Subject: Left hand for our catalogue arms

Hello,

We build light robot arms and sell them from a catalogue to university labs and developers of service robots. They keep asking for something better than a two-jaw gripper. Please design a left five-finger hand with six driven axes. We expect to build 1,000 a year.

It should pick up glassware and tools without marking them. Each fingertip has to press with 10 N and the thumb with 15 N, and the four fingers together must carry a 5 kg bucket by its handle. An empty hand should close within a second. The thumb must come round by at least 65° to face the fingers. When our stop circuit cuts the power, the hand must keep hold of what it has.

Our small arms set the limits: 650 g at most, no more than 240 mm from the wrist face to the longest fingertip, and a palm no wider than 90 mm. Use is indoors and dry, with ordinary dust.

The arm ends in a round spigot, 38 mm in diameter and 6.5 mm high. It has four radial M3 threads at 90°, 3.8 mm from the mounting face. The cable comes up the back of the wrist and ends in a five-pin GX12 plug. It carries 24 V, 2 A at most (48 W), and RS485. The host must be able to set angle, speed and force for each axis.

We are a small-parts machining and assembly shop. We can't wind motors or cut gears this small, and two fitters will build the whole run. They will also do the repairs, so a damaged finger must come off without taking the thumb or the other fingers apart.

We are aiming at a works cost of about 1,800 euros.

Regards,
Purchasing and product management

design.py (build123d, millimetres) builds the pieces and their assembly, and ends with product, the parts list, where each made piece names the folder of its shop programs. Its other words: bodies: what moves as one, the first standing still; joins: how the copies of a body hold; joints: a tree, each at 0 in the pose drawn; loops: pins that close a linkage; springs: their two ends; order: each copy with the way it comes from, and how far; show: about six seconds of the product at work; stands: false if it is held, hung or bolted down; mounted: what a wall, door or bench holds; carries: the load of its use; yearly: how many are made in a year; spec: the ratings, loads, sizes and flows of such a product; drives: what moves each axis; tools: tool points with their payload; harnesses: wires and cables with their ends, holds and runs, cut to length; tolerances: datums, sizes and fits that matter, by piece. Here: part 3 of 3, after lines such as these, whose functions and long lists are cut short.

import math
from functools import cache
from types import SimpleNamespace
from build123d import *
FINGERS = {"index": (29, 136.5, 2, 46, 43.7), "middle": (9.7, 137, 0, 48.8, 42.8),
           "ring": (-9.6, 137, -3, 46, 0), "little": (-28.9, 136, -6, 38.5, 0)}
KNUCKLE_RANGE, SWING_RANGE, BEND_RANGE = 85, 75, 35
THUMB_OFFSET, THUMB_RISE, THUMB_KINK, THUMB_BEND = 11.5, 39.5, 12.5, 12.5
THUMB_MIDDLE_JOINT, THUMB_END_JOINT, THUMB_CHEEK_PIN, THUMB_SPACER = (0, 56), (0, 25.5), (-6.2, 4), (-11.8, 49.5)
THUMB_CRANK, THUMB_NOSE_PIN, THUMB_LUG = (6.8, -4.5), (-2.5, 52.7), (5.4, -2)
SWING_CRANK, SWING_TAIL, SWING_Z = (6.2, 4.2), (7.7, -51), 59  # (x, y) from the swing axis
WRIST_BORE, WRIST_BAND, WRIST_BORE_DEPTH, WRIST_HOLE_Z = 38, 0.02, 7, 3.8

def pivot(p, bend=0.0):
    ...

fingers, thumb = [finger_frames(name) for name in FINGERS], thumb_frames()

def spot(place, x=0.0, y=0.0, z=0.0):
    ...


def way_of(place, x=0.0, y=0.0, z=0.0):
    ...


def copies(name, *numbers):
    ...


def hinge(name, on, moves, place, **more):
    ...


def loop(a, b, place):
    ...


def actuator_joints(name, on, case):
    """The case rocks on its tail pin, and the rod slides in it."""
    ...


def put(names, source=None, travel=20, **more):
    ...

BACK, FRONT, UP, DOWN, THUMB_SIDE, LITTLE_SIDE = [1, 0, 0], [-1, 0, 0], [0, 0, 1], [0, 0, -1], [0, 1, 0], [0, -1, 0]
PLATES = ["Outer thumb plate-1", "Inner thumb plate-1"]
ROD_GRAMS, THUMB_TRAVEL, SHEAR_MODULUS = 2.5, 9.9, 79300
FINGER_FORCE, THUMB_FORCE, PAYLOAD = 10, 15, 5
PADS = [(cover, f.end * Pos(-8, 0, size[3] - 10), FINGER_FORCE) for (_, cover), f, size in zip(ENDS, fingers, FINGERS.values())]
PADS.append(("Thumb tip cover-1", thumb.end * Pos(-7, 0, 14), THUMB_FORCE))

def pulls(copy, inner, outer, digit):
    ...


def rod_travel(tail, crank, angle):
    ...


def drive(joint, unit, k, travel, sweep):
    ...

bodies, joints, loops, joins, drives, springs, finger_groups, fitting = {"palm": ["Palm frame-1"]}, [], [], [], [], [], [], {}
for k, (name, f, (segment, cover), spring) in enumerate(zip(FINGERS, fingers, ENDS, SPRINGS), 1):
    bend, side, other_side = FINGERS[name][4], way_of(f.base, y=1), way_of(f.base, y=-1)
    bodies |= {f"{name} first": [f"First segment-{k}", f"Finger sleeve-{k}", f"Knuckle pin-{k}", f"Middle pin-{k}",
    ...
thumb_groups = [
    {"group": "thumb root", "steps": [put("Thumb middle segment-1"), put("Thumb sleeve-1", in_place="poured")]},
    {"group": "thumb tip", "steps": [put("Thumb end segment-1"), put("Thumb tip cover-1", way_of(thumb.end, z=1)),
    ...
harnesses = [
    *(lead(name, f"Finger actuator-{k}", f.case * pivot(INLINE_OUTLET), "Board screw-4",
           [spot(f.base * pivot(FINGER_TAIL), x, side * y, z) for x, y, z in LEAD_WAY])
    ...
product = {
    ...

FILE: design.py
    "joins": joins + [
        ["Thumb sleeve-1", "Thumb middle segment-1", "overmould"], ["Thumb tip cover-1", "Thumb end segment-1", "overmould"],
        ["Palm pad-1", "Palm shell-1", "glue"], ["Swing shaft-1", "Swing yoke-1", "press"], ["Tail pin-5", "Tail fork-1", "press"],
        ["Thumb crank pin-1", "Thumb middle segment-1", "press"], ["Grommet-1", "Palm frame-1", "snap"],
        *[[name, "Swing bracket-1", "press"] for name in ("Swing bush-1", "Thumb bush-1", "Swing crank pin-1")],
        *[[name, "Thumb end segment-1", "press"] for name in ("Knuckle bush-5", "Link pin-5")],
        *[["Nose pin-1", name, "press"] for name in PLATES],
        *[[name, plate, "press"] for name, plate in zip(copies("Cheek bush", 1, 2), PLATES)],
        *[[name, "Wrist flange-1", "press"] for name in copies("Flange dowel", 1, 2)],
        # The knurled inserts are melted in
        *[[name, "Palm shell-1", "press"] for name in copies("Palm insert", 1, 2) + copies("Shell insert", 1, 2, 3, 4)]],
    "joints": joints + [
        hinge("thumb swing", "palm", "thumb bracket", thumb.yoke * Rot(-90, 0, 0), range=[-SWING_RANGE, 0]),
        hinge("thumb bend", "thumb bracket", "thumb first", thumb.first, range=[-THUMB_BEND, BEND_RANGE - THUMB_BEND]),
        hinge("thumb curl", "thumb first", "thumb middle", thumb.middle), hinge("thumb tip", "thumb middle", "thumb end", thumb.end),
        hinge("outer anchor", "thumb bracket", "outer strap", thumb.strap), hinge("inner anchor", "thumb bracket", "inner strap", thumb.strap),
        hinge("thumb nose", "thumb first", "thumb link", thumb.link),
        *actuator_joints("bend", "thumb bracket", thumb.case), *actuator_joints("swing", "palm", thumb.swing_case)],
    "loops": loops + [
        *[loop(strap, "thumb middle", thumb.middle * pivot(THUMB_CHEEK_PIN)) for strap in ("outer strap", "inner strap")],
        loop("thumb link", "thumb end", thumb.end * pivot(THUMB_LUG)),
        loop("bend rod", "thumb middle", thumb.eye), loop("swing rod", "thumb bracket", thumb.swing_eye)],
    "springs": springs + [pulls("Thumb spring-1", "thumb middle", "thumb end", thumb)],
    "drives": drives + [drive("thumb bend", "Thumb actuator", 1, THUMB_TRAVEL, BEND_RANGE),
                        drive("thumb swing", "Swing actuator", 1, rod_travel(SWING_TAIL, SWING_CRANK, -SWING_RANGE), SWING_RANGE)],
    "tools": [*({"on": cover, "at": spot(pad), "payload_kg": force / 10} for cover, pad, force in PADS),
              {"on": "Palm pad-1", "at": [-18, 0, 130], "payload_kg": PAYLOAD}],

    "order": finger_groups + thumb_groups + [
        put("Palm frame-1"), put("Grommet-1", BACK), *[step for name in reversed(FINGERS) for step in fitting[name]],
        put("Swing yoke-1", FRONT), put(copies("Yoke screw", 1, 2), FRONT),
        put("@swing drive", FRONT, 30), put("Swing shaft-1", UP), put(copies("Fork screw", 1, 2), BACK),
        put("Tail comb-1", BACK), put(copies("Comb screw", 1, 2, 3), BACK),
        put("Main board-1", BACK), put(copies("Board screw", 1, 2, 3, 4), BACK),
        {"group": "flange", "steps": [put("Wrist flange-1"), put(copies("Flange dowel", 1, 2), UP)]},
        put("@flange", DOWN), put(copies("Flange screw", 1, 2), DOWN),
        {"group": "palm shell", "steps": [put("Palm shell-1"), put(copies("Palm insert", 1, 2) + copies("Shell insert", 1, 2, 3, 4), BACK),
                                          put("Palm pad-1", FRONT)]},
        put("@palm shell", path=[[-6, 0, 0], [0, -1.3, 0], [-40, 0, 0]]), put(copies("Palm screw", 1, 2), BACK), put("Tab screw-1", DOWN),
        # The thumb goes on with its actuator, by pins that are pushed in by hand; its covers shut the strap pin in
        put("@thumb", way_of(thumb.case, z=1), 70), put(["Thumb shaft-1", "Middle pin-5"], THUMB_SIDE), put("Pin screw-12", LITTLE_SIDE),
        put(copies("Thumb strap", 1, 2), path=[way_of(thumb.strap, z=-16), way_of(thumb.first, x=40)]),
        put("Cheek pin-2", THUMB_SIDE, 25), put("Pin screw-10", LITTLE_SIDE), put("Strap pin-1", THUMB_SIDE),
        put("Inner thumb cover-1", LITTLE_SIDE, 15), put("Cover screw-3", LITTLE_SIDE),
        put("Thumb shaft-2", THUMB_SIDE), put("Cover screw-4", LITTLE_SIDE),
        put("Outer thumb cover-1", THUMB_SIDE), put(copies("Cover screw", 1, 2) + copies("Seam screw", 1, 2), THUMB_SIDE),
        {"group": "back shell", "steps": [put("Back shell-1"), put("Socket-1", BACK), put("Lock washer-1", FRONT), put("Socket nut-1", FRONT)]},
        put("@back shell", BACK, 30), put(copies("Shell screw", 1, 2, 3, 4), BACK), put("Tab screw-2", DOWN)],
    "show": [
        {"move": {"index": -FINGERS["index"][4], "middle": -FINGERS["middle"][4], "thumb bend": -THUMB_BEND, "thumb swing": -SWING_RANGE}, "seconds": 1.2},
        {"move": {name: KNUCKLE_RANGE - f[4] for name, f in FINGERS.items()}, "seconds": 1.2},
        {"move": {name: -f[4] for name, f in FINGERS.items()}, "seconds": 1},
        {"move": {"thumb swing": 0, "thumb bend": 12}, "seconds": 1},
        {"move": {"thumb bend": -THUMB_BEND}, "seconds": 0.8},
        {"move": {"index": 0, "middle": 0, "thumb bend": 0}, "seconds": 1}],
    "harnesses": harnesses,
    "stands": False,
    "mounted": ["Wrist flange-1"],
    "tolerances": {"Wrist flange": {"features": [{"at": [0, 0, WRIST_BORE_DEPTH / 2], "d": WRIST_BORE, "size": [0, WRIST_BAND]}]}},
    "carries": [{"on": copies("First segment", 1, 2, 3, 4), "newtons": 10 * PAYLOAD, "way": BACK}],
    "spec": {"grams": 580, "volts": 24, "watts": 48,
             "loads": [{"on": cover, "newtons": force, "way": way_of(pad, x=1), "at": spot(pad)} for cover, pad, force in PADS]},
}
